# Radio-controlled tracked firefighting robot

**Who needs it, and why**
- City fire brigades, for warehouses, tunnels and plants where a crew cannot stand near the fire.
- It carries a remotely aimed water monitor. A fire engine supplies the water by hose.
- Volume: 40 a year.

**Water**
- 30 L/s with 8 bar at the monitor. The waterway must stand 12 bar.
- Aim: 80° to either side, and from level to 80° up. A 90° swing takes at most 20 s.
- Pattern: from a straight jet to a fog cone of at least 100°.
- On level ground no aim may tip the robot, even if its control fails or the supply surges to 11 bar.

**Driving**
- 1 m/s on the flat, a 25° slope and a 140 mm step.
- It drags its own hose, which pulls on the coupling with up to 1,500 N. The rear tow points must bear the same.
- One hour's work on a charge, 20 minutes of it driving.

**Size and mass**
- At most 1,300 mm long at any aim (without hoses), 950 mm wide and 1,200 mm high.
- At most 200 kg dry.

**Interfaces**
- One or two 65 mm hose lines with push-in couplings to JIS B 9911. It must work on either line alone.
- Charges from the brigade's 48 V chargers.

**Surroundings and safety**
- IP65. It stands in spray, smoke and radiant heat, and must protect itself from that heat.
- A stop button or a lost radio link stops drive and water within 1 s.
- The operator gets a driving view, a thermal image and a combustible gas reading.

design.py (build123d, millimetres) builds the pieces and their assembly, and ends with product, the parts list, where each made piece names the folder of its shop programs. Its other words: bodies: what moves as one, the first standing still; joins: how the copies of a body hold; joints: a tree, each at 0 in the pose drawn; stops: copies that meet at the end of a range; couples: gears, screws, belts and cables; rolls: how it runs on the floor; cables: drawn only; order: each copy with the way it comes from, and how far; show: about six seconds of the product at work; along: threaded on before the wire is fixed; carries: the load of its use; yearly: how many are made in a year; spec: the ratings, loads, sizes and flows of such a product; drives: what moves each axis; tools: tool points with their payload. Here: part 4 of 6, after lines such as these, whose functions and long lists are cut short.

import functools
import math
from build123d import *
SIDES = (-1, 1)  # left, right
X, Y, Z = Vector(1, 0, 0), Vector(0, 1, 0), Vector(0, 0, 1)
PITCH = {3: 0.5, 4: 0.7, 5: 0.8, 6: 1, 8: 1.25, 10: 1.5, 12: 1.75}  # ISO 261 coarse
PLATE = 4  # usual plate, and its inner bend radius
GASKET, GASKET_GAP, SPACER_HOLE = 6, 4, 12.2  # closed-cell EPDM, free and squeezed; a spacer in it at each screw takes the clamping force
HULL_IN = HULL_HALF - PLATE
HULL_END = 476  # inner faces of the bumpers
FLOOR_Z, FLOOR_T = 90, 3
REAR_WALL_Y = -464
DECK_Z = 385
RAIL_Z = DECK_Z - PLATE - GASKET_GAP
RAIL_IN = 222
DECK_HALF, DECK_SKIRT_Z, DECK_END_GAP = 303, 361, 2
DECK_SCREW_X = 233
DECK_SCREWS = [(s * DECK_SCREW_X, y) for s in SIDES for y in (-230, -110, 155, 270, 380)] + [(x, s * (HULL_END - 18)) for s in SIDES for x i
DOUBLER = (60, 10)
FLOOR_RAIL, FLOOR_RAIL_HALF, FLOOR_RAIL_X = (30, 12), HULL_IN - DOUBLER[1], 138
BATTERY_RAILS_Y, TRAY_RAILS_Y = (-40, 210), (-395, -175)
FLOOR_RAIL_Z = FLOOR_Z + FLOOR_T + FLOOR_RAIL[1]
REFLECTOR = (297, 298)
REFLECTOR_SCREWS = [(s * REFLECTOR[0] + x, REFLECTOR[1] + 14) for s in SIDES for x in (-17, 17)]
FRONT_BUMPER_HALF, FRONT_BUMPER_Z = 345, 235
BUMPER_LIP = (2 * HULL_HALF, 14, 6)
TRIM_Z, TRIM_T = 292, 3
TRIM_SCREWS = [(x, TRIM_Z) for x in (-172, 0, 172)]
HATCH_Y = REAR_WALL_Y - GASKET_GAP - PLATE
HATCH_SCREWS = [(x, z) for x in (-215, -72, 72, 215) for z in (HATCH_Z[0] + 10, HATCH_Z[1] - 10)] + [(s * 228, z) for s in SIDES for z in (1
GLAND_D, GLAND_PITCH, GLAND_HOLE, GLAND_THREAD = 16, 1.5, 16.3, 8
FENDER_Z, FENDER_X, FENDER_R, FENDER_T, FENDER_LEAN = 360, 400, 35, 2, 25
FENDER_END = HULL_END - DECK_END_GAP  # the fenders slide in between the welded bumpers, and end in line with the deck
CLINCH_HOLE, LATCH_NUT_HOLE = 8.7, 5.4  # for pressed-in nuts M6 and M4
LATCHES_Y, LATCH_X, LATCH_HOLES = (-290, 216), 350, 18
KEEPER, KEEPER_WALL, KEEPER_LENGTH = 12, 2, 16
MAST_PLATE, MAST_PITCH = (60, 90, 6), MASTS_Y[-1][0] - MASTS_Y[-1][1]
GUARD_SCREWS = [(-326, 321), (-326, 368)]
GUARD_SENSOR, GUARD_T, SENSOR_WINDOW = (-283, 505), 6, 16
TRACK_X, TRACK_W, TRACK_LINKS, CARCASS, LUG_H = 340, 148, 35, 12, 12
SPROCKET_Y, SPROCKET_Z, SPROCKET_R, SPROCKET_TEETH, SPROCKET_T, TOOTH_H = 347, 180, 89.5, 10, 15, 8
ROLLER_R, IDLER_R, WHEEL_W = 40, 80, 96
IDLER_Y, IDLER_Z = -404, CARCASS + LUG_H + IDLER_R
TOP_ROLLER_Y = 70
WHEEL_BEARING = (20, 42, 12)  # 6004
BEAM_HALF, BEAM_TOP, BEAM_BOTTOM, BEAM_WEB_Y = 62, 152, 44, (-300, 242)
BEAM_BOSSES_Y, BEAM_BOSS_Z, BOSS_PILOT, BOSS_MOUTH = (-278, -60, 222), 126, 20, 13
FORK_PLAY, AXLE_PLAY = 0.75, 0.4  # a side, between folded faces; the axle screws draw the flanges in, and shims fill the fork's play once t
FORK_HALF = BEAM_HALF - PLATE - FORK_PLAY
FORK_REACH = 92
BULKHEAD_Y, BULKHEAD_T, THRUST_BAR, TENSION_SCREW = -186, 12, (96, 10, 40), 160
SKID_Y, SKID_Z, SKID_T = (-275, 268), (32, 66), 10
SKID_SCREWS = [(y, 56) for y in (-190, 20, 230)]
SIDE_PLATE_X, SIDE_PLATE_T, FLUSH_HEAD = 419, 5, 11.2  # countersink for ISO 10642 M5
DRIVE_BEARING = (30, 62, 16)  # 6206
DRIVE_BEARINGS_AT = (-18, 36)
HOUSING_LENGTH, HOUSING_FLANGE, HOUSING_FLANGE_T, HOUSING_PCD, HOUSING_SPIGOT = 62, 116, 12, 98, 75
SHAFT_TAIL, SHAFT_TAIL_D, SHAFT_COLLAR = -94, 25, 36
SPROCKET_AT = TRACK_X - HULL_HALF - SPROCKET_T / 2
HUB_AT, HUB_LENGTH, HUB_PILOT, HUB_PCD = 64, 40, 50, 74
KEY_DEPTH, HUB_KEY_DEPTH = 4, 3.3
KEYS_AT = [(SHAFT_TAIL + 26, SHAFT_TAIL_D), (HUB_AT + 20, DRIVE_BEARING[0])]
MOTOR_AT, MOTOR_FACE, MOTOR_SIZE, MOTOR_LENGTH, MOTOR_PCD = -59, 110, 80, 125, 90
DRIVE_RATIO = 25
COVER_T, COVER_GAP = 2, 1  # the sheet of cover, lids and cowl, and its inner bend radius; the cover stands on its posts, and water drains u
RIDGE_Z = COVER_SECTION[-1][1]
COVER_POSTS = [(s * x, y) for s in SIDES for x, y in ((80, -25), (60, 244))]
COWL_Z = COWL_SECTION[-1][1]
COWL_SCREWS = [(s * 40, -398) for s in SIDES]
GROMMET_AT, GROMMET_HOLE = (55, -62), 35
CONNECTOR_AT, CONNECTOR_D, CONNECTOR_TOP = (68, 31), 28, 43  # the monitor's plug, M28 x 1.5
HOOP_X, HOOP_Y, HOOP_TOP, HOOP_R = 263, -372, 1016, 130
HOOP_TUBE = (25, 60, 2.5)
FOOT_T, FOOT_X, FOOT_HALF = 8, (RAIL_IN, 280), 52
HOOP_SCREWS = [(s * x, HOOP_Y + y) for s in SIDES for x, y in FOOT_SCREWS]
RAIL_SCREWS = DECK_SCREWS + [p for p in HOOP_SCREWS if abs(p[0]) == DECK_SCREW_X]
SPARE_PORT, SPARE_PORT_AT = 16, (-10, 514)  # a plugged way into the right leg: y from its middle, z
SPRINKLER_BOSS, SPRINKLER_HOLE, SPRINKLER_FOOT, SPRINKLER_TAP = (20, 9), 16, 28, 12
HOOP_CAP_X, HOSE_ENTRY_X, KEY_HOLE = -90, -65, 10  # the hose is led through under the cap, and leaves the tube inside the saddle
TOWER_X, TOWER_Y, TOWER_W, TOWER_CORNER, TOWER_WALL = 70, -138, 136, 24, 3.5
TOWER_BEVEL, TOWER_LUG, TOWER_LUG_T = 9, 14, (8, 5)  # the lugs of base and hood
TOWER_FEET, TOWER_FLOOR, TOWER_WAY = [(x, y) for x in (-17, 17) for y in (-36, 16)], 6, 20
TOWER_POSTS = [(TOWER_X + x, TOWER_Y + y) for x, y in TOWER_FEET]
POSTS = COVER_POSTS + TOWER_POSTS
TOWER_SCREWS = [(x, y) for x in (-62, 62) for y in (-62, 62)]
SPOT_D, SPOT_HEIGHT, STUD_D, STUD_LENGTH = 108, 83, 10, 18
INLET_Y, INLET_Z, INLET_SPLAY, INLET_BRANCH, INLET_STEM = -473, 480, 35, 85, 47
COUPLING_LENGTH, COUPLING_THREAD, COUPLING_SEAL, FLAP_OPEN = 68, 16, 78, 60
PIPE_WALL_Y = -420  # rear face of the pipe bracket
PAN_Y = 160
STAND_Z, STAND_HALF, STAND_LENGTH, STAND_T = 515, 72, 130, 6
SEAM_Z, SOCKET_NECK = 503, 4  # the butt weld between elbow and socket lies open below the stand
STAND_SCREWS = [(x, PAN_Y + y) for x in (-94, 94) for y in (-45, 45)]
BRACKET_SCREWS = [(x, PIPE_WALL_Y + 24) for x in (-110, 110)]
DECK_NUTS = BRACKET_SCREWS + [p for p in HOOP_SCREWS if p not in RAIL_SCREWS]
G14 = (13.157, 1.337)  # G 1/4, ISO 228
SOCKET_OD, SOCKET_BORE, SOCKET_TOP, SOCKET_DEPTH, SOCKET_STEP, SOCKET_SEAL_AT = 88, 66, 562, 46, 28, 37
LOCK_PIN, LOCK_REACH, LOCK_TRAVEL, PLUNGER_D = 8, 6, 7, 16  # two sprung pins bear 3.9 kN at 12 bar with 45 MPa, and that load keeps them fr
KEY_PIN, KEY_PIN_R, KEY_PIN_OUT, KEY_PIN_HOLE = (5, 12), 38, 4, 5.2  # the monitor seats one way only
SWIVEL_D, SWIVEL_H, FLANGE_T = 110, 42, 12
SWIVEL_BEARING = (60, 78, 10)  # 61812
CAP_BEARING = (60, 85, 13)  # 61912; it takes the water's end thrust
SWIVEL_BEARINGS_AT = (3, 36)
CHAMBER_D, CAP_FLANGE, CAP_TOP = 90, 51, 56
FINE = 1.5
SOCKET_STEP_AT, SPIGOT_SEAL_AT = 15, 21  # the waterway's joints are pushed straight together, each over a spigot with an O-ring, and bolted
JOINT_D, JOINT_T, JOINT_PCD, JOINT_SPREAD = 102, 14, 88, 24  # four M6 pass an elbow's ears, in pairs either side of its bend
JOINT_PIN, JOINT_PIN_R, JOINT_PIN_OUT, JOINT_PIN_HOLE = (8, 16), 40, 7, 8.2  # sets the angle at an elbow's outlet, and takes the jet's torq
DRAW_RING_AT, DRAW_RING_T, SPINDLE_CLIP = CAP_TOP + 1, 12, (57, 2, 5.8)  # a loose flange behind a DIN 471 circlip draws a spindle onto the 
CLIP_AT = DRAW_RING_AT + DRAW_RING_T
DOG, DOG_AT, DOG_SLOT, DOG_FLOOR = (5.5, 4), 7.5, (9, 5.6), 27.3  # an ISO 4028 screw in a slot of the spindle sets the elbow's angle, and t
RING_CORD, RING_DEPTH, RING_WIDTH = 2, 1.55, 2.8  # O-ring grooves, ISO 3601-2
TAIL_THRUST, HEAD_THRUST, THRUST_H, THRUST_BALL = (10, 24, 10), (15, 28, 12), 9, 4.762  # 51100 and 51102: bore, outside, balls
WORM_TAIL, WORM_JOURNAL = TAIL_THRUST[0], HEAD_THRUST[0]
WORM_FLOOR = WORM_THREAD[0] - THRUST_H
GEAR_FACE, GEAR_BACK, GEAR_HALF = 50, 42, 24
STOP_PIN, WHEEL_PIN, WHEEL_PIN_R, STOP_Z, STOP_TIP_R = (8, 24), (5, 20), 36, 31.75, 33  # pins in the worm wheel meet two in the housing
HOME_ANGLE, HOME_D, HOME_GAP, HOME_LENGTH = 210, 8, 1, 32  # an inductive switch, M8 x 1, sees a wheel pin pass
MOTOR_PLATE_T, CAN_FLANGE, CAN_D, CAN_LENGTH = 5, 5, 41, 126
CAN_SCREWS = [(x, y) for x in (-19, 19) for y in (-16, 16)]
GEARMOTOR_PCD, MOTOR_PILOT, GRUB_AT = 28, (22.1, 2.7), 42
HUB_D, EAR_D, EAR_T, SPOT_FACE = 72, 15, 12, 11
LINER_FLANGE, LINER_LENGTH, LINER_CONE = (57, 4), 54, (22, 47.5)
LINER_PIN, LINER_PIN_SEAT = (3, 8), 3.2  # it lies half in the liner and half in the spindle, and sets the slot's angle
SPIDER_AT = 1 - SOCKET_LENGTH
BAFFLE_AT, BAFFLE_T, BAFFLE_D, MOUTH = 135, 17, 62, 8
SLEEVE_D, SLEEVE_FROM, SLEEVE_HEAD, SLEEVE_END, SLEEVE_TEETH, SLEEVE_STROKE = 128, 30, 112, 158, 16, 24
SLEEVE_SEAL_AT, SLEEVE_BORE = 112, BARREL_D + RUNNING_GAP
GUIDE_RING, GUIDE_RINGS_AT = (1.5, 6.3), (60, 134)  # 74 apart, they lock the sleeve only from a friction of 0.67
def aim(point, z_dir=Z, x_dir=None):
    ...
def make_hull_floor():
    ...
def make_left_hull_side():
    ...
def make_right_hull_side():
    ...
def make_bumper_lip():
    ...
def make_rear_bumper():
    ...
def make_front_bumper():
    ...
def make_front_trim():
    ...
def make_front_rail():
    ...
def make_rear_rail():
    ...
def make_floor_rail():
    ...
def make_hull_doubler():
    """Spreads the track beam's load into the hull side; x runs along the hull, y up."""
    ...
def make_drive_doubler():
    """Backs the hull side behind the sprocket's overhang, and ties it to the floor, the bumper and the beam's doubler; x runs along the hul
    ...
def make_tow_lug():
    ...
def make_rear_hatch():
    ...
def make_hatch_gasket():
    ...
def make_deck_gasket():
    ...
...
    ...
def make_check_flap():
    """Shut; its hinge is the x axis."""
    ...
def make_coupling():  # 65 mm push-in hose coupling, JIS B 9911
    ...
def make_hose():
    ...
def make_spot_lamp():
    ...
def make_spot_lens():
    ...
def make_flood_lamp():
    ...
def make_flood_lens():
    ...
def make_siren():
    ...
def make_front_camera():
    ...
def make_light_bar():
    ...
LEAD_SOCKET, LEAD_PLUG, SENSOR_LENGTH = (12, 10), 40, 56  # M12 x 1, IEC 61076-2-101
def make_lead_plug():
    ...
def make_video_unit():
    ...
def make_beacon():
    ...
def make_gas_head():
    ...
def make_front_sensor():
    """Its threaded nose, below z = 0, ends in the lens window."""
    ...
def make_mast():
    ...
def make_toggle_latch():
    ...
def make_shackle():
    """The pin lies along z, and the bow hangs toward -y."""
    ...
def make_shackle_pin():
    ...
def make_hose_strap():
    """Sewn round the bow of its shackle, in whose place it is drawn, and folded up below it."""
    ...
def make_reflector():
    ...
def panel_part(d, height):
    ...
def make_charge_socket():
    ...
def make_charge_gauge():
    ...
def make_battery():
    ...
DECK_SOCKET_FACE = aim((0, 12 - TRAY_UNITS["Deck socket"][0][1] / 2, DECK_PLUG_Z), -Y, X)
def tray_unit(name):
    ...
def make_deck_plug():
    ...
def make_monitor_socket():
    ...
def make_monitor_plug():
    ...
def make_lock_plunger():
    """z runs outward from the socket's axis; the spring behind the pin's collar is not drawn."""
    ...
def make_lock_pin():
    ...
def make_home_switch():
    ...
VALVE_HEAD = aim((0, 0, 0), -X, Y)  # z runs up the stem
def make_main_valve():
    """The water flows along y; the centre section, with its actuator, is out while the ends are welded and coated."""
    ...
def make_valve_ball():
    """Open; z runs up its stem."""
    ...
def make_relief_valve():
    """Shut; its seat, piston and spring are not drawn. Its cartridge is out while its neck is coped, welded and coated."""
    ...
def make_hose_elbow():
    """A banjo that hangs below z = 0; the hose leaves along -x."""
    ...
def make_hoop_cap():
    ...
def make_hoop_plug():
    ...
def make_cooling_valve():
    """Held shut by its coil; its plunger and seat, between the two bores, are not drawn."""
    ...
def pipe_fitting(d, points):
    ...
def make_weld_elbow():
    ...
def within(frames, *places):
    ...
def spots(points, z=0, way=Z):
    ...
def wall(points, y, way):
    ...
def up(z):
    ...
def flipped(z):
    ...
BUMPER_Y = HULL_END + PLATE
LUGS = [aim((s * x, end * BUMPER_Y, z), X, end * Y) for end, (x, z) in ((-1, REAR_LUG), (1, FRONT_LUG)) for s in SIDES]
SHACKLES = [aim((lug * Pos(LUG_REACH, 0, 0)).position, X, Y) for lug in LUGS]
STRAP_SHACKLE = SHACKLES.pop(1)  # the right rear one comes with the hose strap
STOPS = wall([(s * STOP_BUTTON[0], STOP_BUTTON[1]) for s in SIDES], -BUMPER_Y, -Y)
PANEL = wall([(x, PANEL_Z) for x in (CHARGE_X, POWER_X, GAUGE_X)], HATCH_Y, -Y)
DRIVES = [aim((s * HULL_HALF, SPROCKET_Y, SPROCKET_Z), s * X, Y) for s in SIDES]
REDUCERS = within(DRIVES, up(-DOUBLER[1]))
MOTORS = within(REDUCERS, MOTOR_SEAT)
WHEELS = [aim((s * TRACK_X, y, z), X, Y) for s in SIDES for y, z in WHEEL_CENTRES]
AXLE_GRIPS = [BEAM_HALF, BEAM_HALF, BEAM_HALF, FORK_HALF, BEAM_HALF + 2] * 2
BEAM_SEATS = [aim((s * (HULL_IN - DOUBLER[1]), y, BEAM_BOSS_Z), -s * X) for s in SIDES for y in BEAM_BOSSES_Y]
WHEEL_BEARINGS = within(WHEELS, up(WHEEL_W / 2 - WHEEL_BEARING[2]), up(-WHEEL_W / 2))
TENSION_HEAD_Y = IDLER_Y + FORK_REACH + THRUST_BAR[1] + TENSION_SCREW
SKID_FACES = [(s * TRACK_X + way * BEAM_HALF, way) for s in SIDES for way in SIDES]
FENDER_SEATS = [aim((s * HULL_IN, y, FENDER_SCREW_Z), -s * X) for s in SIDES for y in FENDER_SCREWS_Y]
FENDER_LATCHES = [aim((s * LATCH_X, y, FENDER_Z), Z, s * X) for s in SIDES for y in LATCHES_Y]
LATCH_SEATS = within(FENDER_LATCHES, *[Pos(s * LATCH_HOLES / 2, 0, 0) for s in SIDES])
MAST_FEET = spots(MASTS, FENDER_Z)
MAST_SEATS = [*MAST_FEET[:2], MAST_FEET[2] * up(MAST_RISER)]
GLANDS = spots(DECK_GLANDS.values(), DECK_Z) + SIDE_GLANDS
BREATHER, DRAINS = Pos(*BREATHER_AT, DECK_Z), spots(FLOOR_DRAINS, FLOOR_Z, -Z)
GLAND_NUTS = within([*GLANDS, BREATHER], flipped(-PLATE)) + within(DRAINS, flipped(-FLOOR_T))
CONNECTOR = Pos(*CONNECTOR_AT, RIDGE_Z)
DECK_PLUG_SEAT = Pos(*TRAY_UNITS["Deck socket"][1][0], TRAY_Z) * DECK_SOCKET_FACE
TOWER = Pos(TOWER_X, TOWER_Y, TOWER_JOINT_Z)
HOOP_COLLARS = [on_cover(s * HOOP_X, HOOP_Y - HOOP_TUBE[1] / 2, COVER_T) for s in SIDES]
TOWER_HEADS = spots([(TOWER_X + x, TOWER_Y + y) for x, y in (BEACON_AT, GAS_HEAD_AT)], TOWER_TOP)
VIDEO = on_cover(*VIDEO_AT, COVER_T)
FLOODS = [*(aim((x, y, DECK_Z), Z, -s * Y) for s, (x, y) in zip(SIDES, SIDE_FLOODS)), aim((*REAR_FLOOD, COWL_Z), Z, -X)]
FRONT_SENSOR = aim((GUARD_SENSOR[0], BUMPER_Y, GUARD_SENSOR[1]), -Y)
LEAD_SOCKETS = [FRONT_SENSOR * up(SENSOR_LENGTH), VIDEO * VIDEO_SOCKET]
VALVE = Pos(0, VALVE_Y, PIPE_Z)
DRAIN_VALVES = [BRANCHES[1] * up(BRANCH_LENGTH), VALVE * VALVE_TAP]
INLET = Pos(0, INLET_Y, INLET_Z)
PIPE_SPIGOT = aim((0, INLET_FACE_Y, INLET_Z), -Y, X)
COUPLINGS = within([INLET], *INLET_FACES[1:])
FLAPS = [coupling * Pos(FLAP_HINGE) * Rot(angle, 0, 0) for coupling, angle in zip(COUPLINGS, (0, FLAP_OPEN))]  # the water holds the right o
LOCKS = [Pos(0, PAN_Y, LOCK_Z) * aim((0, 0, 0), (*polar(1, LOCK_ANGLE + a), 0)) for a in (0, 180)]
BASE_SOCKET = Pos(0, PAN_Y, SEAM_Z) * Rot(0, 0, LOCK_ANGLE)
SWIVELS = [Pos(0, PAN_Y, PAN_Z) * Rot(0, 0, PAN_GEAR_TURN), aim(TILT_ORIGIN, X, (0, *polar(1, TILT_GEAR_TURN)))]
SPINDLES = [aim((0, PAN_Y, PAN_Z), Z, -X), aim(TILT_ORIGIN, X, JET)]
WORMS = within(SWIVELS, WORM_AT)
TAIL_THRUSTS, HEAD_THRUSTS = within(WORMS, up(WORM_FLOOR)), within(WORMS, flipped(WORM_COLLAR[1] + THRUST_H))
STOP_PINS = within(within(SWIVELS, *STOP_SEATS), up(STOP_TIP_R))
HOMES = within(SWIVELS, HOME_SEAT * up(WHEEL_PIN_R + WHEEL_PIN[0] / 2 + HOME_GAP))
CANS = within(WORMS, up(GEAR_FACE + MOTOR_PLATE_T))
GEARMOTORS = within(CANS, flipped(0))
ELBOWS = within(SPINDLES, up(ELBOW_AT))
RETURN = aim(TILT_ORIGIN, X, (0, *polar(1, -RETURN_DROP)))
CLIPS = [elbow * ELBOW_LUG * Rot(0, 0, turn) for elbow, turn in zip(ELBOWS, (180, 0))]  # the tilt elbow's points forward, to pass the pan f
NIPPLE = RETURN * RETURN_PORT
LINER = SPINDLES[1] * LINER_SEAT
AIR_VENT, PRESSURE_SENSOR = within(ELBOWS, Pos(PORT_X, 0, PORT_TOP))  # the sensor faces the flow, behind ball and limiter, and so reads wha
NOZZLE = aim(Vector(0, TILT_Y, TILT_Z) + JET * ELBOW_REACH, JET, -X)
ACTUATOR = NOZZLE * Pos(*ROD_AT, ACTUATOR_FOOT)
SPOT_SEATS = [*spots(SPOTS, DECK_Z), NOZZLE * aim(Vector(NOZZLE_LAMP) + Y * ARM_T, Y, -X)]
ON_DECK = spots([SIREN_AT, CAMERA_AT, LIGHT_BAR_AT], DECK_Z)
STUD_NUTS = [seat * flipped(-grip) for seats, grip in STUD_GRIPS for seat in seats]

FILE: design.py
DOG_SCREWS = within(ELBOWS, DOG_SEAT * up(DOG_FLOOR + GRUB_LENGTH))
BOARD_Z = TRAY_Z + BOARD_LIFT
BOARD_POSTS = [(x, BOARD_Y + y) for x, y in BOARD_HOLES]
CLINCHED = {
    **{f"{side} fender-1": within([seat for seat in FENDER_SEATS if seat.position.X * s > 0], flipped(-PLATE - FENDER_T)) for s, side in zip(SIDES, ("Left", "Right"))},
    **{f"{side} hull side-1": spots([p for p in RAIL_SCREWS if p[0] == s * DECK_SCREW_X], RAIL_Z - PLATE, -Z) for s, side in zip(SIDES, ("Left", "Right"))},
    **{f"{end} rail-1": spots([(x, y) for x, y in DECK_SCREWS if abs(x) < RAIL_IN and y * s > 0], RAIL_Z - PLATE, -Z) for s, end in zip(SIDES, ("Rear", "Front"))},
    "Hull floor-1": wall(HATCH_SCREWS, REAR_WALL_Y + FLOOR_T, Y),
    "Front bumper-1": wall(TRIM_SCREWS + GUARD_SCREWS, HULL_END, -Y),
    "Deck-1": spots(DECK_NUTS, DECK_Z - PLATE, -Z),
}
CLINCH_PLACES = [place for places in CLINCHED.values() for place in places]
COVER_NUTS = within(LID_SEATS + REAR_LATCH_SEATS, flipped(-COVER_T))
SPRINKLER = Pos(0, HOOP_Y, HOOP_TOP)
HOSE_ELBOW = SPRINKLER * up(-SPRINKLER_FOOT)

# Screws and stud nuts are set with thread locker; where they or a flange pass the hull or close a swivel, with sealant, which is not drawn
SCREWS = {
    "Deck screw": ("ISO7380 M6x20", spots(DECK_SCREWS, DECK_Z)),

    "Hatch screw": ("ISO7380 M6x20", wall(HATCH_SCREWS, HATCH_Y, -Y)),
    "Trim screw": ("ISO7380 M6x12", wall(TRIM_SCREWS, BUMPER_Y + TRIM_T, Y)),
    "Guard screw": ("ISO7380 M6x16", wall(GUARD_SCREWS, BUMPER_Y + GUARD_T, Y)),
    "Reflector screw": ("ISO7380 M4x12", wall(REFLECTOR_SCREWS, -BUMPER_Y, -Y)),
    "Fender screw": ("ISO7380 M6x12", FENDER_SEATS),
    "Latch screw": ("ISO7380 M4x8", within(LATCH_SEATS + REAR_LATCH_SEATS, up(2))),
    "Beam screw": ("ISO4762 M12x40", within(BEAM_SEATS, up(2.5))),
    "Axle screw": ("ISO4017 M10x25", [axis * end for axis, grip in zip(WHEELS, AXLE_GRIPS) for end in (up(grip), flipped(-grip))]),
    "Tension screw": (f"ISO4017 M12x{TENSION_SCREW}", [aim((s * TRACK_X, TENSION_HEAD_Y, IDLER_Z), Y) for s in SIDES]),
    "Skid screw": ("ISO7380 M5x16", [aim((x + way * SKID_T, y, z), way * X) for x, way in SKID_FACES for y, z in SKID_SCREWS]),
    "Side plate screw": ("ISO10642 M5x16", [aim((s * (SIDE_PLATE_X + SIDE_PLATE_T), y, BEAM_BOSS_Z), s * X) for s in SIDES for y in BEAM_BOSSES_Y]),
    "Housing screw": ("ISO4762 M8x40", within(DRIVES, *spots(REDUCER_SCREWS, HOUSING_FLANGE_T))),
    "Sprocket screw": ("ISO4762 M8x25", within(DRIVES, *spots(HUB_SCREWS, SPROCKET_AT + SPROCKET_T))),
    "Shaft screw": ("ISO4017 M10x25", within(DRIVES, up(HUB_AT + HUB_LENGTH + PLATE))),
    "Motor screw": ("ISO4762 M6x20", within(MOTORS, *spots(MOTOR_SCREWS, 8))),
    "Strap screw": ("ISO7380 M6x12", spots([(s * FLOOR_RAIL_X, y) for y in BATTERY_RAILS_Y for s in SIDES], FLOOR_RAIL_Z + FENDER_T)),
    "Tray screw": ("ISO7380 M6x10", spots(TRAY_SCREWS, TRAY_Z)),
    "Unit screw": ("ISO7380 M4x8", spots(UNIT_SCREWS, TRAY_Z + UNIT_FLANGE)),
    "Plug screw": ("ISO4762 M5x65", [DECK_PLUG_SEAT * up(DECK_PLUG[2])]),
    "Board screw": ("ISO7045 M3x6", spots(BOARD_POSTS, BOARD_Z + BOARD_T)),
    "Post screw": ("ISO7380 M6x16", spots(POSTS, DECK_Z - PLATE, -Z) + spots(COVER_POSTS, RIDGE_Z + 1.6)),
    "Stand screw": ("ISO4762 M8x25", spots(STAND_SCREWS, DECK_Z + STAND_T)),
    "Bracket screw": ("ISO4762 M6x12", spots(BRACKET_SCREWS, DECK_Z + PLATE)),
    "Hoop screw": ("ISO4762 M6x25", spots([p for p in HOOP_SCREWS if p in RAIL_SCREWS], DECK_Z + FOOT_T)),
    "Foot screw": ("ISO4762 M6x16", spots([p for p in HOOP_SCREWS if p in DECK_NUTS], DECK_Z + FOOT_T)),
    "Lid screw": ("ISO7380 M4x10", within(LID_SEATS, up(COVER_T + 0.8))),
    "Cowl screw": ("ISO7380 M4x8", spots(COWL_SCREWS, COWL_Z)),
    "Tower screw": ("ISO4762 M4x12", within([TOWER], *spots(TOWER_SCREWS, TOWER_LUG_T[1]))),
    "Tower foot screw": ("ISO7380 M6x20", spots(TOWER_POSTS, RIDGE_Z + TOWER_FLOOR + 1.6)),
    "Swivel screw": ("ISO4762 M5x60", within(SWIVELS, *spots(swivel_holes(), CAP_FLANGE))),
    "Gearmotor screw": ("ISO10642 M3x10", within(GEARMOTORS, *spots(GEARMOTOR_SCREWS, MOTOR_PLATE_T))),
    "Can screw": ("ISO4762 M4x20", within(CANS, *spots(CAN_SCREWS, CAN_FLANGE))),
    "Worm set screw": ("ISO4026 M4x4", within(WORMS, aim((7, 0, GRUB_AT), X))),
    "Inlet screw": ("ISO4762 M6x20", wall([(x, INLET_Z + z) for x, z in INLET_SCREWS], PIPE_WALL_Y + PLATE, Y)),
    "Elbow screw": ("ISO4762 M6x25", within(within(ELBOWS, *ELBOW_PORTS), *spots(joint_holes(), -EAR_T, -Z))),
    "Clip screw": ("ISO7380 M5x10", within(CLIPS, up(2))),
    "Arm screw": ("ISO4762 M4x12", within([NOZZLE], *spots(BARREL_SCREWS, ACTUATOR_FOOT), *spots(ACTUATOR_SCREWS, JOINT_T, -Z))),
    "Spider screw": ("ISO4762 M8x20", [NOZZLE * flipped(SPIDER_AT)]),
    "Baffle screw": ("ISO7380 M8x30", [NOZZLE * up(BAFFLE_AT + BAFFLE_T)]),
    "Rod screw": ("ISO4762 M5x20", [NOZZLE * Pos(*ROD_AT, SLEEVE_HEAD + 10)]),
}


def copies(shape, places):
    return [place * shape for place in places]


def screws(name):
    size, places = SCREWS[name]
    return copies(screw(size), places)


if __name__ == "__main__":
    assembly = Compound(children=[
        Location() * make_hull_floor(),  # Hull floor-1
        Location() * make_left_hull_side(),  # Left hull side-1
        Location() * make_right_hull_side(),  # Right hull side-1
        Location() * make_rear_bumper(),  # Rear bumper-1
        Location() * make_front_bumper(),  # Front bumper-1
        aim((0, HULL_END, RAIL_Z), -Z, X) * make_front_rail(),  # Front rail-1
        aim((0, -HULL_END, RAIL_Z), -Z, -X) * make_rear_rail(),  # Rear rail-1
        *copies(make_floor_rail(), [Pos(0, y, FLOOR_Z + FLOOR_T) for y in (*BATTERY_RAILS_Y, *TRAY_RAILS_Y)]),  # Floor rail
        *copies(make_hull_doubler(), [aim((x, 0, 0), X, Y) for x in (-HULL_IN, HULL_IN - DOUBLER[1])]),  # Hull doubler
        *copies(make_drive_doubler(), [aim((x, 0, 0), X, Y) for x in (-HULL_IN, HULL_IN - DOUBLER[1])]),  # Drive doubler
        *copies(round_part([(0, -GLAND_THREAD), (GLAND_D, -GLAND_THREAD), (GLAND_D, 0), (20, 0), (20, 3, 1), (0, 3)]), DRAINS),  # Drain plug
        *copies(make_tow_lug(), LUGS),  # Tow lug
        *copies(make_shackle(), SHACKLES),  # Shackle bow
        *copies(make_shackle_pin(), SHACKLES),  # Shackle pin
        STRAP_SHACKLE * make_shackle(),  # Strap shackle bow-1
        STRAP_SHACKLE * make_shackle_pin(),  # Strap shackle pin-1
        STRAP_SHACKLE * make_hose_strap(),  # Hose strap-1
        aim((0, BUMPER_Y + TRIM_T, TRIM_Z), -Y, X) * make_front_trim(),  # Front trim-1
        aim((0, BUMPER_Y, FRONT_BUMPER_Z + BUMPER_LIP[1] / 2 + 1), Y, X) * make_bumper_lip(),  # Bumper lip-1
        aim((0, BUMPER_Y + GUARD_T, 0), -Y, X) * make_lamp_guard(),  # Lamp guard-1
        FRONT_SENSOR * make_front_sensor(),  # Front sensor-1
        FRONT_SENSOR * round_part([(0, -14), (SENSOR_WINDOW, -14), (SENSOR_WINDOW, -12), (0, -12)]),  # Sensor window-1
        *copies(make_lead_plug(), LEAD_SOCKETS),  # Lead plug
        *copies(make_reflector(), wall([(s * REFLECTOR[0], REFLECTOR[1] - 10) for s in SIDES], 8 - HULL_END, -Y)),  # Reflector
        *copies(panel_part(44, 14), STOPS),  # Stop button
        *copies(round_part([(0, 0), (16, 0), (16, 8), (30, 8), (30, 20, 5), (0, 20)]), within(STOPS, up(14))),  # Stop button head
        aim((0, REAR_WALL_Y, 0), -Y, X) * make_hatch_gasket(),  # Hatch gasket-1
        aim((0, HATCH_Y + PLATE, 0), -Y, X) * make_rear_hatch(),  # Rear hatch-1
        PANEL[0] * make_charge_socket(),  # Charge socket-1
        PANEL[1] * panel_part(29, 12),  # Power switch-1
        PANEL[2] * make_charge_gauge(),  # Charge gauge-1
        *copies(nut(22, 27, 5), [*within([*STOPS, *PANEL], flipped(-PLATE)), FRONT_SENSOR * flipped(-GUARD_T)]),  # Panel nut
        Location() * make_left_fender(),  # Left fender-1
        Location() * make_right_fender(),  # Right fender-1
        *copies(make_fender_cap(), [aim((0, FENDER_END + FENDER_T / 2, 0), -s * Y, s * X) for s in SIDES]),  # Fender cap
        *copies(round_part([(6, -0.9), (CLINCH_HOLE, -0.9), (CLINCH_HOLE, 0), (11, 0), (11, 4), (6, 4)]), CLINCH_PLACES),  # Clinch nut
        *copies(make_latch_nut(), within(LATCH_SEATS, flipped(-FENDER_T))),  # Latch nut
        *copies(make_toggle_latch(), [*FENDER_LATCHES, *REAR_LATCHES]),  # Toggle latch
        *copies(make_mast_plate(), within(MAST_FEET[1:], Pos(0, MAST_PITCH / 2, -FENDER_T))),  # Mast plate
        MAST_FEET[2] * make_mast_riser(),  # Mast riser-1
        *copies(make_mast(), MAST_SEATS),  # Mast
        *copies(ring(17, 22, 20), within(MAST_SEATS, up(102))),  # Mast ferrule
        *copies(make_track_beam(), [Pos(s * TRACK_X, 0, 0) for s in SIDES]),  # Track beam
        *copies(make_track_skid(), [aim((x - SKID_T * (way < 0), 0, 0), X, Y) for x, way in SKID_FACES]),  # Track skid
        *copies(make_beam_boss(), [aim((s * (TRACK_X - BEAM_HALF), y, BEAM_BOSS_Z), -s * X) for s in SIDES for y in BEAM_BOSSES_Y]),  # Beam boss
        *copies(make_plate_spacer(), [aim((s * (TRACK_X + BEAM_HALF), y, BEAM_BOSS_Z), s * X) for s in SIDES for y in BEAM_BOSSES_Y]),  # Plate spacer
        *copies(make_tension_bulkhead(), [aim((s * TRACK_X, BULKHEAD_Y + BULKHEAD_T, IDLER_Z), -Y, X) for s in SIDES]),  # Tension bulkhead
        *copies(nut(12, 18, 6), [aim((s * TRACK_X, BULKHEAD_Y + BULKHEAD_T, IDLER_Z), Y) for s in SIDES]),  # Tension locknut
        *copies(make_top_roller_bracket(), [Pos(s * TRACK_X, TOP_ROLLER_Y, TOP_ROLLER_Z) * Rot(-90, 0, 0) for s in SIDES]),  # Top roller bracket
        *copies(make_idler_fork(), [Pos(s * TRACK_X, IDLER_Y, IDLER_Z) for s in SIDES]),  # Idler fork
        *copies(make_thrust_bar(), [Pos(s * TRACK_X, IDLER_Y + FORK_REACH + THRUST_BAR[1] / 2, IDLER_Z) for s in SIDES]),  # Thrust bar
        *copies(ring(10.5, 20, 2), within(WHEELS[4::5], up(BEAM_HALF), flipped(-BEAM_HALF))),  # Idler washer
        *copies(make_idler_shim(), [aim((s * TRACK_X + t * (FORK_HALF + FORK_PLAY / 2), IDLER_Y, IDLER_Z), X, Y) for s in SIDES for t in SIDES]),  # Idler shim
        *copies(ring(13, 24, 2.5), BEAM_SEATS),  # Beam washer
        *copies(make_road_axle(), WHEELS[0:3] + WHEELS[5:8]),  # Road axle
        *copies(make_short_axle(), WHEELS[3:5] + WHEELS[8:10]),  # Short axle
        *copies(make_roller(), WHEELS[0:4] + WHEELS[5:9]),  # Roller
        *copies(make_idler(), WHEELS[4::5]),  # Idler
        *copies(bearing_ring(WHEEL_BEARING, False), WHEEL_BEARINGS),  # Wheel bearing inner ring
        *copies(bearing_ring(WHEEL_BEARING, True), WHEEL_BEARINGS),  # Wheel bearing outer ring
        *copies(circlip(19, 1.2, 2.6), within(WHEELS, up(WHEEL_W / 2 + 0.1), flipped(-WHEEL_W / 2 - 0.1))),  # Axle circlip
        *copies(make_track(), [Pos(s * TRACK_X, 0, 0) for s in SIDES]),  # Track
        aim((-SIDE_PLATE_X - SIDE_PLATE_T, 0, 0), X, Y) * make_left_side_plate(),  # Left side plate-1
        aim((SIDE_PLATE_X, 0, 0), X, Y) * make_right_side_plate(),  # Right side plate-1
        *copies(make_reducer_housing(), REDUCERS),  # Reducer housing
        *copies(make_reducer_output(), REDUCERS),  # Reducer output
        *copies(make_reducer_input(), MOTORS),  # Reducer input
        *copies(make_motor_stator(), [motor * Rot(0, 0, -90 * s) for s, motor in zip(SIDES, MOTORS)]),  # Motor stator
        *copies(make_motor_rotor(), MOTORS),  # Motor rotor
        *copies(make_motor_brake(), within(MOTORS, up(MOTOR_LENGTH))),  # Motor brake
        *copies(make_motor_encoder(), within(MOTORS, up(MOTOR_LENGTH + 38))),  # Motor encoder
        *copies(make_bearing_housing(), DRIVES),  # Bearing housing
        *copies(bearing_ring(DRIVE_BEARING, False), within(DRIVES, *map(up, DRIVE_BEARINGS_AT))),  # Drive bearing inner ring
        *copies(bearing_ring(DRIVE_BEARING, True), within(DRIVES, *map(up, DRIVE_BEARINGS_AT))),  # Drive bearing outer ring
        *copies(round_part([(SHAFT_COLLAR, 0), (42, 0), (42, 4), (56, 4), (56, 0), (DRIVE_BEARING[1], 0), (DRIVE_BEARING[1], 7), (SHAFT_COLLAR, 7)]), within(DRIVES, up(HOUSING_LENGTH - 8))),  # Shaft seal
        *copies(make_drive_shaft(), DRIVES),  # Drive shaft
        *copies(circlip(28.6, 1.5, 3.5), within(DRIVES, flipped(DRIVE_BEARINGS_AT[0] - 0.1))),  # Shaft circlip
        *copies(make_key(), within(DRIVES, *[aim((d / 2 - KEY_DEPTH, 0, z), X, Z) for z, d in KEYS_AT])),  # Key
        *copies(make_sprocket_hub(), within(DRIVES, up(HUB_AT))),  # Sprocket hub
        *copies(make_sprocket(), within(DRIVES, up(SPROCKET_AT))),  # Sprocket
        *copies(make_end_washer(), within(DRIVES, up(HUB_AT + HUB_LENGTH))),  # End washer
        Pos(0, BATTERY_Y, FLOOR_RAIL_Z) * make_battery(),  # Battery-1
        *copies(make_strap_pad(), [Pos(0, y, FLOOR_RAIL_Z + BATTERY[2]) for y in BATTERY_RAILS_Y]),  # Strap pad
        *copies(make_battery_strap(), [Pos(0, y, FLOOR_RAIL_Z) for y in BATTERY_RAILS_Y]),  # Battery strap
        *copies(round_part([(0, -10), (6, -10), (6, 0), (25, 0), (25, BUFFER_H), (6, BUFFER_H), (6, BUFFER_H - 7), (0, BUFFER_H - 7)]), spots(TRAY_SCREWS, FLOOR_RAIL_Z)),  # Rubber buffer
        up(TRAY_Z) * make_tray(),  # Tray-1
        *copies(tray_unit("Track driver"), spots(TRAY_UNITS["Track driver"][1], TRAY_Z)),  # Track driver
        *copies(tray_unit("Contactor"), spots(TRAY_UNITS["Contactor"][1], TRAY_Z)),  # Contactor
        *copies(tray_unit("Fuse holder"), spots(TRAY_UNITS["Fuse holder"][1], TRAY_Z)),  # Fuse holder
        *copies(tray_unit("Converter"), spots(TRAY_UNITS["Converter"][1], TRAY_Z)),  # Converter
        *copies(tray_unit("Radio"), spots(TRAY_UNITS["Radio"][1], TRAY_Z)),  # Radio
        *copies(tray_unit("Inclinometer"), spots(TRAY_UNITS["Inclinometer"][1], TRAY_Z)),  # Inclinometer
        *copies(tray_unit("Deck socket"), spots(TRAY_UNITS["Deck socket"][1], TRAY_Z)),  # Deck socket
        DECK_PLUG_SEAT * make_deck_plug(),  # Deck plug-1
        *copies(nut(3, 5.5, BOARD_LIFT) + round_part([(0, -5), (3, -5), (3, 0), (4, 0), (4, 5), (0, 5)]), spots(BOARD_POSTS, TRAY_Z)),  # Board standoff
        Pos(0, BOARD_Y, BOARD_Z) * make_controller_board(),  # Controller board-1
        up(RAIL_Z) * make_deck_gasket(),  # Deck gasket-1
        *copies(ring(6.4, 12, GASKET_GAP), spots(RAIL_SCREWS, RAIL_Z) + wall(HATCH_SCREWS, REAR_WALL_Y, -Y)),  # Gasket spacer
        Location() * make_deck(),  # Deck-1
        *copies(make_deck_bar(), [Pos(0, y, DECK_Z - PLATE) for _, y in STAND_SCREWS[:2]]),  # Deck bar
        *copies(make_latch_keeper(), [aim((s * (DECK_HALF + KEEPER / 2), y, DECK_SKIRT_Z), Z, s * Y) for s in SIDES for y in LATCHES_Y]),  # Latch keeper
        *copies(gland(GLAND_D, 9, GLAND_THREAD), GLANDS),  # Gland
        BREATHER * round_part([(0, -GLAND_THREAD), (GLAND_D, -GLAND_THREAD), (GLAND_D, 0), (21, 0), (21, 10, 2), (0, 10)]),  # Breather-1
        *copies(nut(GLAND_D, 19, 3), GLAND_NUTS),  # Gland nut
        *copies(make_spot_lamp(), SPOT_SEATS),  # Spot lamp
        *copies(make_spot_lens(), SPOT_SEATS),  # Spot lens
        *copies(make_flood_lamp(), FLOODS),  # Flood lamp
        *copies(make_flood_lens(), FLOODS),  # Flood lens
        ON_DECK[0] * make_siren(),  # Siren-1
        ON_DECK[1] * make_front_camera(),  # Front camera-1
        ON_DECK[2] * make_light_bar(),  # Light bar-1
        *copies(nut(STUD_D, 16, 8.4), STUD_NUTS),  # Stud nut
        *copies(make_cover_post(), spots(POSTS, DECK_Z)),  # Cover post
        Location() * make_cover(),  # Cover-1
        *copies(make_latch_nut(), COVER_NUTS),  # Cover nut
        *copies(ring(4.3, 9, 0.8), within(LID_SEATS, up(COVER_T))),  # Lid washer
        *copies(ring(6.4, 18, 1.6), spots(COVER_POSTS, RIDGE_Z) + spots(TOWER_POSTS, RIDGE_Z + TOWER_FLOOR)),  # Cover washer
        Pos(*GROMMET_AT, RIDGE_Z) * round_part([(28, -5), (36, -5), (39, -COVER_T), (GROMMET_HOLE, -COVER_T), (GROMMET_HOLE, 0), (41, 0), (41, 3, 1.5), (28, 3)]),  # Grommet-1
        Pos(TOWER_X, TOWER_Y, RIDGE_Z - COVER_T) * make_tower_grommet(),  # Tower grommet-1
        CONNECTOR * make_monitor_socket(),  # Monitor socket-1
        CONNECTOR * flipped(-COVER_T) * nut(CONNECTOR_D, 34, 5),  # Socket nut-1
        CONNECTOR * make_monitor_plug(),  # Monitor plug-1
        Location() * make_left_front_lid(),  # Left front lid-1
        Location() * make_right_front_lid(),  # Right front lid-1
        Location() * make_left_rear_lid(),  # Left rear lid-1
        Location() * make_right_rear_lid(),  # Right rear lid-1
        *copies(make_hoop_collar(), HOOP_COLLARS),  # Hoop collar
        *copies(make_lid_hook(), REAR_LATCHES),  # Lid hook
        Location() * make_inlet_cowl(),  # Inlet cowl-1
        VIDEO * make_video_unit(),  # Video unit-1
        TOWER * make_tower_base(),  # Tower base-1

        TOWER * make_tower_hood(),  # Tower hood-1
        TOWER_HEADS[0] * make_beacon(),  # Beacon-1
        TOWER_HEADS[1] * make_gas_head(),  # Gas head-1
        Pos(0, HOOP_Y, DECK_Z + FOOT_T) * make_hoop(),  # Hoop-1
        *copies(make_hoop_foot(), [aim((0, HOOP_Y, DECK_Z), Z, s * X) for s in SIDES]),  # Hoop foot
        Pos(0, HOOP_Y, HOOP_TOP - HOOP_TUBE[0]) * make_hoop_saddle(),  # Hoop saddle-1
        SPRINKLER * make_sprinkler_boss(),  # Sprinkler boss-1
        SPRINKLER * up(SPRINKLER_BOSS[1]) * round_part([(4, -10), (STUD_D, -10), (STUD_D, 0), (18, 0), (12, 3), (12, 15), (22, 19), (22, 22), (4, 22)]),  # Sprinkler-1
        HOSE_ELBOW * make_hose_elbow(),  # Hose elbow-1
        Pos(HOOP_CAP_X, HOOP_Y, HOOP_TOP) * make_hoop_cap(),  # Hoop cap-1
        aim((HOOP_X - HOOP_TUBE[0] / 2, HOOP_Y + SPARE_PORT_AT[0], SPARE_PORT_AT[1]), -X) * make_hoop_plug(),  # Hoop plug-1
        Location() * make_pipe_bracket(),  # Pipe bracket-1
        PIPE_SPIGOT * make_pipe_spigot(),  # Pipe spigot-1
        Location() * make_feed_pipe(),  # Feed pipe-1
        *copies(make_branch_boss(), BRANCHES),  # Branch boss
        BRANCHES[0] * up(BRANCH_LENGTH) * make_cooling_valve(),  # Cooling valve-1
        RELIEF * make_relief_valve(),  # Relief valve-1
        VALVE * make_main_valve(),  # Main valve-1
        VALVE * VALVE_HEAD * make_valve_ball(),  # Valve ball-1
        PRESSURE_SENSOR * pipe_fitting(G14[0], [(22, 0), (22, 40, 2), (10, 40), (10, 48)]),  # Pressure sensor-1
        *copies(pipe_fitting(G14[0], [(20, 0), (20, 24, 2)]), DRAIN_VALVES),  # Drain valve
        Pos(0, PAN_Y, SEAM_Z) * make_weld_elbow(),  # Weld elbow-1
        Pos(0, PAN_Y, 0) * make_monitor_stand(),  # Monitor stand-1
        BASE_SOCKET * make_base_socket(),  # Base socket-1
        BASE_SOCKET * Pos(0, KEY_PIN_R, SOCKET_TOP - SEAM_Z + KEY_PIN_OUT - KEY_PIN[1]) * dowel(*KEY_PIN),  # Key pin-1
        *copies(make_lock_plunger(), LOCKS),  # Lock plunger
        *copies(make_lock_pin(), LOCKS),  # Lock pin
        *copies(make_lock_knob(), within(LOCKS, up(KNOB_AT))),  # Lock knob
        INLET * make_inlet(),  # Inlet-1
        *copies(make_coupling(), COUPLINGS),  # Coupling
        *copies(make_check_flap(), FLAPS),  # Check flap
        PIPE_SPIGOT * up(SPIGOT_SEAL_AT) * o_ring(67),  # Inlet O-ring-1
        *copies(o_ring(COUPLING_SEAL), within(COUPLINGS, up(RING_DEPTH / 2))),  # Coupling O-ring
        COUPLINGS[1] * round_part([(60, 36), (75.9, 36, 2), (75.9, COUPLING_LENGTH + 4), (86, COUPLING_LENGTH + 4, 1), (86, COUPLING_LENGTH + 22, 1), (60, COUPLING_LENGTH + 22)]),  # Hose tail-1
        COUPLINGS[1] * up(COUPLING_LENGTH + 22) * ring(60, 80, 76),  # Hose binding-1
        COUPLINGS[1] * up(COUPLING_LENGTH + 98) * make_hose(),  # Hose-1
        SWIVELS[0] * make_monitor_base(),  # Monitor base-1
        Pos(0, PAN_Y, SOCKET_TOP - SOCKET_SEAL_AT) * o_ring(61),  # Base O-ring-1
        *copies(make_swivel_housing(), SWIVELS),  # Swivel housing
        *copies(make_swivel_cap(), SWIVELS),  # Swivel cap
        *copies(make_spindle(), SPINDLES),  # Spindle
        LINER * make_limiter_liner(),  # Limiter liner-1
        LINER * Pos(*LINER_PIN_AT, -LINER_FLANGE[1]) * dowel(*LINER_PIN),  # Liner pin-1
        *copies(bearing_ring(SWIVEL_BEARING, False), within(SWIVELS, up(SWIVEL_BEARINGS_AT[0]))),  # Swivel bearing inner ring
        *copies(bearing_ring(SWIVEL_BEARING, True), within(SWIVELS, up(SWIVEL_BEARINGS_AT[0]))),  # Swivel bearing outer ring
        *copies(bearing_ring(CAP_BEARING, False), within(SWIVELS, up(SWIVEL_BEARINGS_AT[1]))),  # Cap bearing inner ring
        *copies(bearing_ring(CAP_BEARING, True), within(SWIVELS, up(SWIVEL_BEARINGS_AT[1]))),  # Cap bearing outer ring
        *copies(o_ring(57), within(SPINDLES, *map(up, SPINDLE_SEALS))),  # Swivel O-ring
        *copies(o_ring(55), within([*ELBOWS, NIPPLE], up(SPIGOT_SEAL_AT)) + within([NIPPLE, NOZZLE], up(-SPIGOT_SEAL_AT))),  # Waterway O-ring
        *copies(make_worm(), WORMS),  # Worm
        *copies(make_worm_bush(), WORMS),  # Worm bush
        *copies(round_part([(WORM_TAIL, -10), (16.03, -10), (16.03, 0), (WORM_TAIL, 0)]), within(WORMS, up(WORM_FLOOR))),  # Tail bush
        *copies(thrust_washer(TAIL_THRUST, False), TAIL_THRUSTS),  # Tail thrust race
        *copies(thrust_balls(TAIL_THRUST), within(TAIL_THRUSTS, up(THRUST_H / 2))),  # Tail thrust balls
        *copies(thrust_washer(TAIL_THRUST, True), within(TAIL_THRUSTS, flipped(THRUST_H))),  # Tail thrust washer
        *copies(thrust_washer(HEAD_THRUST, False), HEAD_THRUSTS),  # Head thrust race
        *copies(thrust_balls(HEAD_THRUST), within(HEAD_THRUSTS, up(THRUST_H / 2))),  # Head thrust balls
        *copies(thrust_washer(HEAD_THRUST, True), within(HEAD_THRUSTS, flipped(THRUST_H))),  # Head thrust washer
        *copies(dowel(*STOP_PIN), STOP_PINS),  # Stop pin
        *copies(dowel(*WHEEL_PIN), [spindle * Pos(*at, WHEEL_FROM) for spindle, at in zip((SPINDLES[0], SPINDLES[1], SPINDLES[1]), WHEEL_PINS)]),  # Wheel pin
        *copies(make_home_switch(), HOMES),  # Home switch
        *copies(nut(HOME_D, 13, 4), within(SWIVELS, HOME_SEAT * up(SWIVEL_D / 2))),  # Home nut
        *copies(round_part([(0, -5.5), (6, -5.5), (6, 0), (8, 0), (8, 3), (4.5, 4), (4.5, 6), (6.5, 7.5), (4, 10), (0, 10)]), within(WORMS, aim((GEAR_HALF, 0, GRUB_AT), X))),  # Grease nipple
        *copies(make_motor_plate(), within(WORMS, up(GEAR_FACE))),  # Motor plate
        *copies(make_gearmotor(), GEARMOTORS),  # Gearmotor
        *copies(make_gearmotor_shaft(), GEARMOTORS),  # Gearmotor shaft
        *copies(make_motor_can(), CANS),  # Motor can
        *copies(gland(12, 6.5, 6), within(CANS, up(CAN_LENGTH))),  # Can gland
        *copies(make_draw_ring(), within(SPINDLES, up(DRAW_RING_AT))),  # Draw ring
        *copies(circlip(*SPINDLE_CLIP), within(SPINDLES, up(CLIP_AT))),  # Spindle circlip
        *copies(make_elbow(), ELBOWS),  # Elbow
        *copies(make_cable_clip(), CLIPS),  # Cable clip
        AIR_VENT * pipe_fitting(G14[0], [(28, 0), (28, 24, 3), (14, 24), (14, 30), (24, 30), (24, 48, 6)]),  # Air vent-1
        NIPPLE * make_nipple(),  # Nipple-1
        RETURN * make_return_bend(),  # Return bend-1
        *copies(make_dog_screw(), DOG_SCREWS),  # Dog screw
        *copies(dowel(*JOINT_PIN), within([RETURN * RETURN_PIN, NOZZLE * BARREL_PIN], flipped(JOINT_PIN_OUT))),  # Joint pin
        NOZZLE * make_nozzle_barrel(),  # Nozzle barrel-1
        NOZZLE * up(SPIDER_AT) * make_spider(),  # Spider-1
        NOZZLE * make_baffle_stem(),  # Baffle stem-1
        NOZZLE * up(BAFFLE_AT) * make_baffle(),  # Baffle-1
        NOZZLE * up(SLEEVE_SEAL_AT) * o_ring(67),  # Sleeve O-ring-1
        *copies(make_guide_ring(), [NOZZLE * up(z - GUIDE_RING[1] / 2) for z in GUIDE_RINGS_AT]),  # Guide ring
        NOZZLE * make_pattern_sleeve(),  # Pattern sleeve-1
        NOZZLE * make_nozzle_arm(),  # Nozzle arm-1
        ACTUATOR * make_actuator_body(),  # Pattern actuator-1
        ACTUATOR * make_actuator_rod(),  # Actuator rod-1
        *screws("Deck screw"),  # Deck screw
        *screws("Hatch screw"),  # Hatch screw
        *screws("Trim screw"),  # Trim screw
        *screws("Guard screw"),  # Guard screw
        *screws("Reflector screw"),  # Reflector screw
        *screws("Fender screw"),  # Fender screw
        *screws("Latch screw"),  # Latch screw
        *screws("Beam screw"),  # Beam screw
        *screws("Axle screw"),  # Axle screw
        *screws("Tension screw"),  # Tension screw
        *screws("Skid screw"),  # Skid screw
        *screws("Side plate screw"),  # Side plate screw
        *screws("Housing screw"),  # Housing screw
        *screws("Sprocket screw"),  # Sprocket screw
        *screws("Shaft screw"),  # Shaft screw
        *screws("Motor screw"),  # Motor screw
        *screws("Strap screw"),  # Strap screw
        *screws("Tray screw"),  # Tray screw
        *screws("Unit screw"),  # Unit screw
        *screws("Plug screw"),  # Plug screw
        *screws("Board screw"),  # Board screw
        *screws("Post screw"),  # Post screw
        *screws("Stand screw"),  # Stand screw
        *screws("Bracket screw"),  # Bracket screw
        *screws("Hoop screw"),  # Hoop screw
        *screws("Foot screw"),  # Foot screw
        *screws("Lid screw"),  # Lid screw
        *screws("Cowl screw"),  # Cowl screw
        *screws("Tower screw"),  # Tower screw
        *screws("Tower foot screw"),  # Tower foot screw
        *screws("Swivel screw"),  # Swivel screw
        *screws("Gearmotor screw"),  # Gearmotor screw
        *screws("Can screw"),  # Can screw
        *screws("Worm set screw"),  # Worm set screw
        *screws("Inlet screw"),  # Inlet screw
        *screws("Elbow screw"),  # Elbow screw
        *screws("Clip screw"),  # Clip screw
        *screws("Arm screw"),  # Arm screw
        *screws("Spider screw"),  # Spider screw
        *screws("Baffle screw"),  # Baffle screw
        *screws("Rod screw"),  # Rod screw
    ])


# ---------------------------------------------------------------- product
STEEL, SHEET, BAR, STAINLESS, CASTING = "mild steel S235", "aluminium 5052-H32", "aluminium 6061-T6", "stainless steel 304", "aluminium A356"
RED, GREY, LIGHT, BLACK, LID_GREY = "#d8121f paint", "#33363a paint", "#a9adb2 paint", "#17181a paint", "#4a4f55 paint"
MADE = {
    (SHEET, GREY): ["Hull floor", "Left hull side", "Right hull side", "Rear bumper", "Front bumper", "Tow lug", "Deck", "Drive doubler"],
    (STEEL, BLACK): ["Track beam", "Beam boss", "Plate spacer", "Tension bulkhead", "Top roller bracket"],
    ("structural steel S355", BLACK): ["Lamp guard"],
    (STEEL, "zinc steel"): ["End washer", "Battery strap", "Idler fork", "Thrust bar"],
    ("steel C45", "zinc steel"): ["Sprocket", "Sprocket hub"],
    ("steel C45", "blackened steel"): ["Worm"],
    ("stainless steel 420", "stainless steel"): ["Drive shaft"],
    ("stainless steel 303", "stainless steel"): ["Road axle", "Short axle"],
    (SHEET, RED): ["Left fender", "Right fender", "Fender cap", "Left side plate", "Right side plate", "Front trim", "Mast plate", "Cover", "Inlet cowl"],
    (BAR, GREY): ["Front rail", "Rear rail", "Floor rail", "Hull doubler", "Deck bar", "Latch keeper"],
    (SHEET, LID_GREY): ["Rear hatch", "Left front lid", "Right front lid", "Left rear lid", "Right rear lid", "Hoop collar", "Lid hook"],
    (SHEET, LIGHT): ["Hoop foot", "Hoop saddle"],
    ("aluminium 6063-T6", LIGHT): ["Hoop"],
    (BAR, LIGHT): ["Sprinkler boss"],
    (SHEET, "aluminium"): ["Tray"],
    (SHEET, BLACK): ["Nozzle arm"],
    (BAR, RED): ["Monitor base", "Swivel housing", "Swivel cap", "Motor plate", "Motor can", "Draw ring"],
    (BAR, "black anodised"): ["Bearing housing", "Mast riser", "Nozzle barrel", "Pattern sleeve", "Baffle", "Spider", "Nipple"],
    (BAR, "aluminium"): ["Cover post"],
    (CASTING, RED): ["Inlet", "Elbow", "Return bend", "Tower base", "Tower hood"],
    (STAINLESS, GREY): ["Pipe bracket", "Pipe spigot", "Feed pipe", "Branch boss", "Monitor stand"],
    (STAINLESS, RED): ["Base socket"],
    (STAINLESS, "stainless steel"): ["Baffle stem", "Limiter liner"],
    ("phosphor bronze", "bronze"): ["Spindle", "Worm bush"],
    ("brass C360", "brass"): ["Lock knob"],
    (BAR, "grey anodised"): ["Roller", "Idler"],
    ("acetal (POM)", "black plastic"): ["Track skid"],
    ("foam", "black rubber"): ["Deck gasket", "Hatch gasket"],
    ("rubber EPDM", "black rubber"): ["Strap pad", "Bumper lip"],
    ("FR4", "green"): ["Controller board"],
}


def xyz(point):
    return [round(v, 4) for v in (point.position if isinstance(point, Location) else Vector(point))]


def z_of(place):
    return Plane(place).z_dir


def thread(d, start, end, male=False, pitch=None):
    return {"male": male, "d": d, "pitch": pitch or PITCH[d], "from": xyz(start), "to": xyz(end)}


def tapped_holes(d, points, z0, z1):
    return [thread(d, (x, y, z0), (x, y, z1)) for x, y in points]


def stem(d, length, pitch=None):
    return [thread(d, (0, 0, 0), (0, 0, -length), True, pitch)]


def lead_socket(place):
    return thread(LEAD_SOCKET[0], place, place * up(LEAD_SOCKET[1]), True, 1)


def unit(name, material, finish, grams, threads=(), **more):
    return {"bought": name, "material": material, "finish": finish, "grams": grams, **({"threads": list(threads)} if threads else {}), **more}


STUD = stem(STUD_D, STUD_LENGTH)
PANEL_THREAD = stem(22, 14, 1.5)
REDUCER = f"right-angle planetary reducer {DRIVE_RATIO}:1, 160 N m, keyed hollow output 25"
MOTOR = "brushless servo motor 48 V 900 W 3000 rpm 2.9 N m with 24 V spring brake 4 N m and encoder"
GEARMOTOR = "planetary gear motor 36 mm 24 V 60 rpm 3 N m with encoder"
VALVE_NAME = "ball valve DN65, bore 50, 16 bar, weld ends, G 1/4 port, with brushless positioning actuator 48 V 150 W, 30 N m, 0.75 s a stroke, 24 V enable, that fails shut by its capacitors"
PLUNGER_NAME = "indexing plunger M16 x 1.5, sprung pin 8, M6 stem, without knob"
SENSOR_NAME = "thermal camera 12 V 3 W IP67, 57 degrees, with germanium window and M12 socket"
WHEEL_BEARING_NAME = "sealed ball bearing 6004-2RS C3 20 x 42 x 12"
ACTUATOR_NAME = "lead screw actuator 24 V 300 N 25 mm stroke IP67 with end switches and potentiometer"
COUPLING_NAME = "65 mm push-in hose coupling with check flap, male BSP 2.5 inch"
SPOT_NAME, FLOOD_NAME = "LED spot lamp 24 V 18 W IP67", "LED flood lamp 24 V 18 W IP67"
STOP_NAME = "emergency stop button 22 mm IP65, normally closed"
STRAP_NAME = "bow shackle 8 mm with screw pin, and aramid webbing strap 25 x 1000 with cam buckle, 2.5 kN, sewn round its bow"
BOUGHT = {
    "Track": unit(f"rubber track {TRACK_W} x 60 x {TRACK_LINKS}, aramid cord, flame retardant", "rubber", "black rubber", 6400),
    "Wheel bearing inner ring": unit(WHEEL_BEARING_NAME, "steel", "steel", 25),
    "Wheel bearing outer ring": unit(WHEEL_BEARING_NAME, "steel", "steel", 42),
    "Drive bearing inner ring": unit("sealed ball bearing 6206-2RS 30 x 62 x 16", "steel", "steel", 80),
    "Drive bearing outer ring": unit("sealed ball bearing 6206-2RS 30 x 62 x 16", "steel", "steel", 120),
    "Swivel bearing inner ring": unit("thin section ball bearing 61812-2RS 60 x 78 x 10", "steel", "steel", 43),
    "Swivel bearing outer ring": unit("thin section ball bearing 61812-2RS 60 x 78 x 10", "steel", "steel", 49),
    "Cap bearing inner ring": unit("thin section ball bearing 61912-2RS 60 x 85 x 13", "steel", "steel", 91),
    "Cap bearing outer ring": unit("thin section ball bearing 61912-2RS 60 x 85 x 13", "steel", "steel", 109),
    "Tail bush": unit("sintered bush 10 x 16 x 10", "sintered bronze", "bronze", 8),
    **{f"{end} thrust {part}": unit(f"thrust ball bearing {number}, {bore} x {outside} x {THRUST_H}", "bearing steel 100Cr6", "steel", grams)
       for end, number, (bore, outside, _), masses in (("Tail", 51100, TAIL_THRUST, (7.4, 5, 7.6)), ("Head", 51102, HEAD_THRUST, (8.9, 6, 9.1))) for part, grams in zip(("race", "balls", "washer"), masses)},
    "Stop pin": unit("hardened dowel pin 8 m6 x 24, ISO 8734 C1", "stainless steel 420", "stainless steel", 9.4),
    "Wheel pin": unit("hardened dowel pin 5 m6 x 20, ISO 8734 C1", "stainless steel 420", "stainless steel", 3.1),
    "Key pin": {"bought": "ISO2338 5x12", "finish": "stainless steel"},
    "Guide ring": unit("guide strip 1.5 x 6.3, bronze-filled PTFE, scarf cut", "PTFE", "brown plastic", 6, flexible=True),
    "Lock plunger": unit(PLUNGER_NAME, "stainless steel", "stainless steel", 22, [thread(PLUNGER_D, (0, 0, SOCKET_OD / 2), (0, 0, SOCKET_BORE / 2 + 0.5), True, FINE)]),
    "Lock pin": unit(PLUNGER_NAME, "stainless steel", "stainless steel", 13, [thread(6, (0, 0, KNOB_AT), (0, 0, KNOB_AT + KNOB_THREAD - 2), True)]),
    "Home switch": unit("inductive proximity switch M8 x 1, flush, 2 mm, 24 V NPN, IP67", "stainless steel", "stainless steel", 15, [thread(HOME_D, (0, 0, HOME_LENGTH - 5), (0, 0, 0), True, 1)]),
    "Home nut": {"bought": "ISO4035 M8x1", "finish": "stainless steel"},
    "Cable clip": unit("P-clip 15 mm, band 12 wide, rubber-lined stainless steel, M5", "stainless steel", "black rubber", 7),
    "Axle circlip": unit("external circlip DIN 471 20 x 1.2, stainless", "stainless spring steel 301", "stainless steel", 1.3, flexible=True),
    "Spindle circlip": unit("external circlip DIN 471 60 x 2, stainless", "stainless spring steel 301", "stainless steel", 13, flexible=True),
    "Shaft circlip": unit("external circlip DIN 471 30 x 1.5", "spring steel", "blackened steel", 3.3, flexible=True),
    "Key": unit("parallel key DIN 6885 A 8 x 7 x 32, stainless", "stainless steel", "stainless steel", 13),
    "Shaft seal": unit("double-lip shaft seal 36 x 62 x 7 NBR", "rubber NBR", "black rubber", 19),
    "Tension locknut": {"bought": "ISO4035 M12", "finish": "stainless steel"},
    "Idler washer": {"bought": "ISO7089 M10", "finish": "stainless steel"},
    "Idler shim": unit("slotted machinery shim 35 x 35, slot 11, stainless, 0.75 from a set of 0.1 to 1", "stainless steel", "stainless steel", 6),
    "Beam washer": {"bought": "ISO7089 M12", "finish": "stainless steel"},
    "Gasket spacer": unit("spacer 6.4 x 12 x 4", "stainless steel", "stainless steel", 2.5),
    "Clinch nut": {"bought": "CLINCH M6"},
    "Latch nut": {"bought": "CLINCH M4"},
    "Cover nut": {"bought": "CLINCH M4"},
    "Lid washer": {"bought": "ISO7089 M4", "finish": "stainless steel"},
    "Cover washer": unit("large washer ISO 7093 M6", "stainless steel", "stainless steel", 2.8),
    "Stud nut": {"bought": "ISO4032 M10", "finish": "stainless steel"},
    "Panel nut": unit("panel nut M22 x 1.5", "brass", "nickel", 9, [thread(22, (0, 0, 0), (0, 0, 5), pitch=1.5)]),
    "Dog screw": unit("dog point set screw ISO 4028 M8 x 12", "stainless steel", "stainless steel", 3, stem(8, GRUB_LENGTH - DOG[1])),
    "Joint pin": {"bought": "ISO2338 8x16", "finish": "stainless steel"},
    "Liner pin": {"bought": "ISO2338 3x8", "finish": "stainless steel"},
    "Inlet O-ring": {"bought": "ORING 67x2"},
    "Coupling O-ring": {"bought": "ORING 78x2"},
    "Base O-ring": {"bought": "ORING 61x2"},
    "Swivel O-ring": {"bought": "ORING 57x2"},
    "Waterway O-ring": {"bought": "ORING 55x2"},
    "Sleeve O-ring": {"bought": "ORING 67x2"},
    "Gland": unit("cable gland M16 x 1.5 IP68", "brass", "nickel", 20, stem(GLAND_D, GLAND_THREAD, GLAND_PITCH)),
    "Gland nut": unit("gland locknut M16 x 1.5", "brass", "nickel", 3, [thread(GLAND_D, (0, 0, 0), (0, 0, 3), pitch=GLAND_PITCH)]),
    "Breather": unit("pressure equalising membrane vent M16 x 1.5 IP68", "PA6", "black plastic", 6, stem(GLAND_D, GLAND_THREAD, GLAND_PITCH)),
    "Drain plug": unit("blanking plug M16 x 1.5 with O-ring", "brass", "nickel", 14, stem(GLAND_D, GLAND_THREAD, GLAND_PITCH)),
    "Deck socket": unit("keyed rectangular socket, 90 poles 8 A, with foot", "PBT-GF30", "grey plastic", 150,
                        [thread(5, DECK_SOCKET_FACE * up(-DECK_PLUG_NOSE[2] - 0.5), DECK_SOCKET_FACE * up(-DECK_PLUG_NOSE[2] - 14))]),
    "Deck plug": unit("keyed rectangular plug, 90 poles 8 A, with hood", "PBT-GF30", "grey plastic", 180),
    "Monitor socket": unit("circular panel socket M28, 35 poles 5 A, keyed, IP67", "brass", "nickel", 55, [*stem(CONNECTOR_D, 12, FINE), thread(CONNECTOR_D, (0, 0, 3), (0, 0, 13), True, FINE)]),
    "Socket nut": unit("panel nut M28 x 1.5", "brass", "nickel", 14, [thread(CONNECTOR_D, (0, 0, 0), (0, 0, 5), pitch=FINE)]),
    "Monitor plug": unit("circular cable plug M28, 35 poles 5 A, keyed, IP67", "brass", "nickel", 80, [thread(CONNECTOR_D, (0, 0, 4), (0, 0, 13), pitch=FINE)]),
    "Lead plug": unit("cable plug M12, 8 poles 2 A, keyed, IP67", "PA6", "black plastic", 15, [thread(LEAD_SOCKET[0], (0, 0, 2), (0, 0, LEAD_SOCKET[1]), pitch=1)]),
    "Hoop cap": unit("rubber blanking plug for a 24 hole", "rubber EPDM", "black rubber", 12),
    "Hoop plug": unit("rubber blanking plug for a 16 hole", "rubber EPDM", "black rubber", 3),
    "Can gland": unit("cable gland M12 x 1.5 IP68", "brass", "nickel", 12, stem(12, 6, GLAND_PITCH)),
    "Grommet": unit("silicone grommet 28 x 35 x 2", "silicone", "black rubber", 5),
    "Tower grommet": unit("silicone grommet 14 x 20 x 8", "silicone", "black rubber", 3),
    "Grease nipple": unit("grease nipple DIN 71412 A M6", "steel", "zinc steel", 3, stem(6, 5.5)),
    "Rubber buffer": unit("rubber buffer 25 x 20, M6 stud and socket", "rubber NR", "black rubber", 20, [*stem(6, 10), thread(6, (0, 0, BUFFER_H), (0, 0, BUFFER_H - 7))]),
    "Board standoff": unit("hexagon standoff M3 x 12, male and female", "brass", "nickel", 2.5, [*stem(3, 5), thread(3, (0, 0, BOARD_LIFT), (0, 0, 5))]),
    "Shackle bow": unit("bow shackle 8 mm with screw pin", "stainless steel", "stainless steel", 70, [thread(8, (0, 0, -15), (0, 0, -4.5))]),
    "Shackle pin": unit("bow shackle 8 mm with screw pin", "stainless steel", "stainless steel", 18, [thread(8, (0, 0, -4.5), (0, 0, -15), True)]),
    "Strap shackle bow": unit(STRAP_NAME, "stainless steel", "stainless steel", 70, [thread(8, (0, 0, -15), (0, 0, -4.5))]),
    "Strap shackle pin": unit(STRAP_NAME, "stainless steel", "stainless steel", 18, [thread(8, (0, 0, -4.5), (0, 0, -15), True)]),
    "Hose strap": unit(STRAP_NAME, "fabric", "black plastic", 110),
